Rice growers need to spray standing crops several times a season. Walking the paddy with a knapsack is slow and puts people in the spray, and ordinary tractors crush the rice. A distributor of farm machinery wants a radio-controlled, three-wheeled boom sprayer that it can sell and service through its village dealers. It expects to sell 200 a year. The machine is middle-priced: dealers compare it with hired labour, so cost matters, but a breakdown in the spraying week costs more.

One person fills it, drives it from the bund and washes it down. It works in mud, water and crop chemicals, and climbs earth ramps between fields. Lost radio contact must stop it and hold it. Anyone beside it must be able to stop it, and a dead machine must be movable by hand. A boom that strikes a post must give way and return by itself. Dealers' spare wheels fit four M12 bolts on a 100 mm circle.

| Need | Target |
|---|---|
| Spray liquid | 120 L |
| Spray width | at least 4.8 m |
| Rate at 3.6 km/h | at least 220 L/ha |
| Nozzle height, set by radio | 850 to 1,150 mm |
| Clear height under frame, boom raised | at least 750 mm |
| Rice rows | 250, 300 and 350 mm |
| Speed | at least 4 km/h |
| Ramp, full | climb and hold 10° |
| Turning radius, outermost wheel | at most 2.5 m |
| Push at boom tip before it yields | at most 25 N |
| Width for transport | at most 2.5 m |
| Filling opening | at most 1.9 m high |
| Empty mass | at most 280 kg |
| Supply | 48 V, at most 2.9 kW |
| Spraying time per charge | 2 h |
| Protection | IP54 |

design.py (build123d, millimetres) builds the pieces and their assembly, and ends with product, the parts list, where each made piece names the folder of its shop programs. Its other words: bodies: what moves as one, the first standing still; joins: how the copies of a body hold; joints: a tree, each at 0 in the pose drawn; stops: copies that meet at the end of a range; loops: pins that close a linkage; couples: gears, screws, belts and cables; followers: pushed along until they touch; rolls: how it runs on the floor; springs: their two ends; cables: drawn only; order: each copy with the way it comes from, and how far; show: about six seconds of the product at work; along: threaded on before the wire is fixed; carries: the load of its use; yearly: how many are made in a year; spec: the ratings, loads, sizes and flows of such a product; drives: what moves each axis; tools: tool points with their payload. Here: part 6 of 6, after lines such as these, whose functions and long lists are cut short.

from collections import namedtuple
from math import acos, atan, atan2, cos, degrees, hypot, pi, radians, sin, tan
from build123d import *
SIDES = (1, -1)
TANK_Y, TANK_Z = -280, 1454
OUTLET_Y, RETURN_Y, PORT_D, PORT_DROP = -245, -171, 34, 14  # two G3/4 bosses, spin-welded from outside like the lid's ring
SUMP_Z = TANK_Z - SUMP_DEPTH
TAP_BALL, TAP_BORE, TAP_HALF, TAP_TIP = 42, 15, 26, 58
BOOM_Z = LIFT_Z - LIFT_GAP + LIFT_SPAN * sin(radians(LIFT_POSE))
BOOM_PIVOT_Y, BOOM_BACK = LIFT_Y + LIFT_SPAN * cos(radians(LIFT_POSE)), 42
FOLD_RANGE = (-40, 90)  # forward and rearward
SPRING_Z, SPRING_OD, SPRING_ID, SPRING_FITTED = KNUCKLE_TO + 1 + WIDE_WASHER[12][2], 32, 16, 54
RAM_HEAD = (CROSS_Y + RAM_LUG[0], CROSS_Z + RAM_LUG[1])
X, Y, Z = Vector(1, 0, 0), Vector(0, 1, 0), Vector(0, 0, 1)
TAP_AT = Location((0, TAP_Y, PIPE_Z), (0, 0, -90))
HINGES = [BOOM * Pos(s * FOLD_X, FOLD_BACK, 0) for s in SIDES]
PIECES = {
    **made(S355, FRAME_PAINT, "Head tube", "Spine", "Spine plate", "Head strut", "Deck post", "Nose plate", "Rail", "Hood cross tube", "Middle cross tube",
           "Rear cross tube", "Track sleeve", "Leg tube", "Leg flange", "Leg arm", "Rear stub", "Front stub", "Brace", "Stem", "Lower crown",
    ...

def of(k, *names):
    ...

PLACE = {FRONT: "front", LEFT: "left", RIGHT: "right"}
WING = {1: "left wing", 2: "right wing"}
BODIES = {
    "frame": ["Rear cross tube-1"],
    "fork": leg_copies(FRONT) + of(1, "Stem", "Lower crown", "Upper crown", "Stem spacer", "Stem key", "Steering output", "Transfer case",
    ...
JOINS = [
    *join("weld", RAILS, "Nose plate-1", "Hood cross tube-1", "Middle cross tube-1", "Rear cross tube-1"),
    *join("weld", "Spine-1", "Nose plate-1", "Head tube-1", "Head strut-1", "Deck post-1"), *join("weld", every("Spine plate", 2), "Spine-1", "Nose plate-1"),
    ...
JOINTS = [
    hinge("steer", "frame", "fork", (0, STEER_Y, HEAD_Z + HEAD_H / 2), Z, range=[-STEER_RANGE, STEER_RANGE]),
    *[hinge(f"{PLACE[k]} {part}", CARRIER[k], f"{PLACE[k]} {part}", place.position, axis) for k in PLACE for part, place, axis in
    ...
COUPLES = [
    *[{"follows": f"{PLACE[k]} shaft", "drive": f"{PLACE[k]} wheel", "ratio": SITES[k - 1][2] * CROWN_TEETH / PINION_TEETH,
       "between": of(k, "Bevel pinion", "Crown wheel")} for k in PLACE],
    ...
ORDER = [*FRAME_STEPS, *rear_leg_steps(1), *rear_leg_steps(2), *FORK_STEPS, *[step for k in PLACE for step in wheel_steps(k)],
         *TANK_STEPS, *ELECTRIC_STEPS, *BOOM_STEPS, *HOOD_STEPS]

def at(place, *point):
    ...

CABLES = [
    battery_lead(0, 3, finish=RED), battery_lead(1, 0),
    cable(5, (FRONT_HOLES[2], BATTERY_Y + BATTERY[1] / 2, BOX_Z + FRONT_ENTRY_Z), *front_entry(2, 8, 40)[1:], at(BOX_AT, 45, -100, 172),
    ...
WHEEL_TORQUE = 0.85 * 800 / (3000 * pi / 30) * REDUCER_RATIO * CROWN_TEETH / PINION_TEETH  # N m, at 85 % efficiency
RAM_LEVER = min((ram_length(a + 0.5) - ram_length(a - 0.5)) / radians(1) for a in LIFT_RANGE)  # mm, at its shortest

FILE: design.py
product = {
    "name": "Radio-controlled three-wheel boom sprayer, 120 L",
    "yearly": 200,
    "pieces": PIECES,
    "bodies": BODIES,
    "joins": JOINS,
    "joints": JOINTS,
    "loops": [{"between": ["lower arms", "boom"], "at": [0, BOOM_PIVOT_Y, BOOM_Z], "axis": [1, 0, 0]},
              {"between": ["actuator rod", "upper arms"], "at": [0, *RAM_HEAD], "axis": [1, 0, 0]}],
    "couples": COUPLES,
    "followers": [{"joint": f"{WING[k]} fold.slide", "between": of(k, "Cam track", "Cam nose"), "toward": -1} for k in WING],
    "springs": [{"copy": f"Wing spring-{k}", "from": [WING[k], list(at(HINGES[k - 1], 0, 0, SPRING_Z))],
                 "to": ["boom", list(at(HINGES[k - 1], 0, 0, SPRING_Z + SPRING_FITTED))]} for k in WING],
    "stops": [{"joint": f"{WING[k]} fold.turn", "at": s * end, "between": of(k, "Wing stop", "Boom upright")} for k, s in zip(WING, SIDES) for end in FOLD_RANGE],
    "drives": [*[{"joint": f"{PLACE[k]} wheel", "by": of(k, "Motor stator", "Motor rotor"), "rated": round(WHEEL_TORQUE), "peak": 300, "speed": 180, "brake": True}
                 for k in PLACE],
               # steering and lift have no brakes: their self-locking worm and screw hold them
               {"joint": "steer", "by": of(1, "Steering gearmotor", "Steering output"), "rated": 100, "peak": 150, "speed": 30, "brake": True},
               # the lift's figures are those at the top of its range, where the actuator's lever is shortest
               {"joint": "lift", "by": of(1, "Actuator body", "Actuator rod"), "rated": int(1.5 * RAM_LEVER), "peak": int(2 * RAM_LEVER),
                "speed": round(degrees(10 / RAM_LEVER), 1), "brake": True}],
    "tools": [{"on": "Tank-1", "at": [0, TANK_Y, TANK_Z], "payload_kg": 120}],
    "carries": [{"on": ["Tank-1"], "newtons": 1200}],
    "rolls": {"along": [0, -1, 0], "wheels": [[f"{PLACE[k]} wheel", f"Tyre-{k}"] for k in PLACE]},
    "cables": CABLES,
    "order": ORDER,
    "show": [{"move": {"lift": -30}, "seconds": 1.2},
             {"move": {"roll": 1800}, "seconds": 2, "steady": True},
             {"move": {"lift": 8, "steer": 50}, "seconds": 1.2},
             {"move": {"left wing fold.turn": 90, "right wing fold.turn": -90, "steer": -50}, "seconds": 1.4},
             {"move": {"left wing fold.turn": 0, "right wing fold.turn": 0, "steer": 0, "lift": 0}, "seconds": 1.2}],
    "spec": {"grams": 253000, "volts": 48, "watts": 2900, "ip": 54, "run_hours": 2,
             "mates": [["Wheel hub-1", "PCD 100"]],
             "loads": [{"in": "Tank-1", "bar": 0.05}, {"in": "Regulator-1", "bar": 6},  # the tank is vented; the pump's side is under pressure
                       *[{"joint": f"{WING[k]} fold.turn", "newtons": 50} for k in WING]],
             "flows": [{"of": "water", "bar": 0.05, "in": [0, OUTLET_Y, SUMP_Z - 2], "out": list(at(TAP_AT, *(way * (TAP_TIP - 6)))),
                        "open": {"tap": turn}, "shut": {"tap": 90}, "bore": 14} for way, turn in ((X, 0), (Y, -90))]},
}
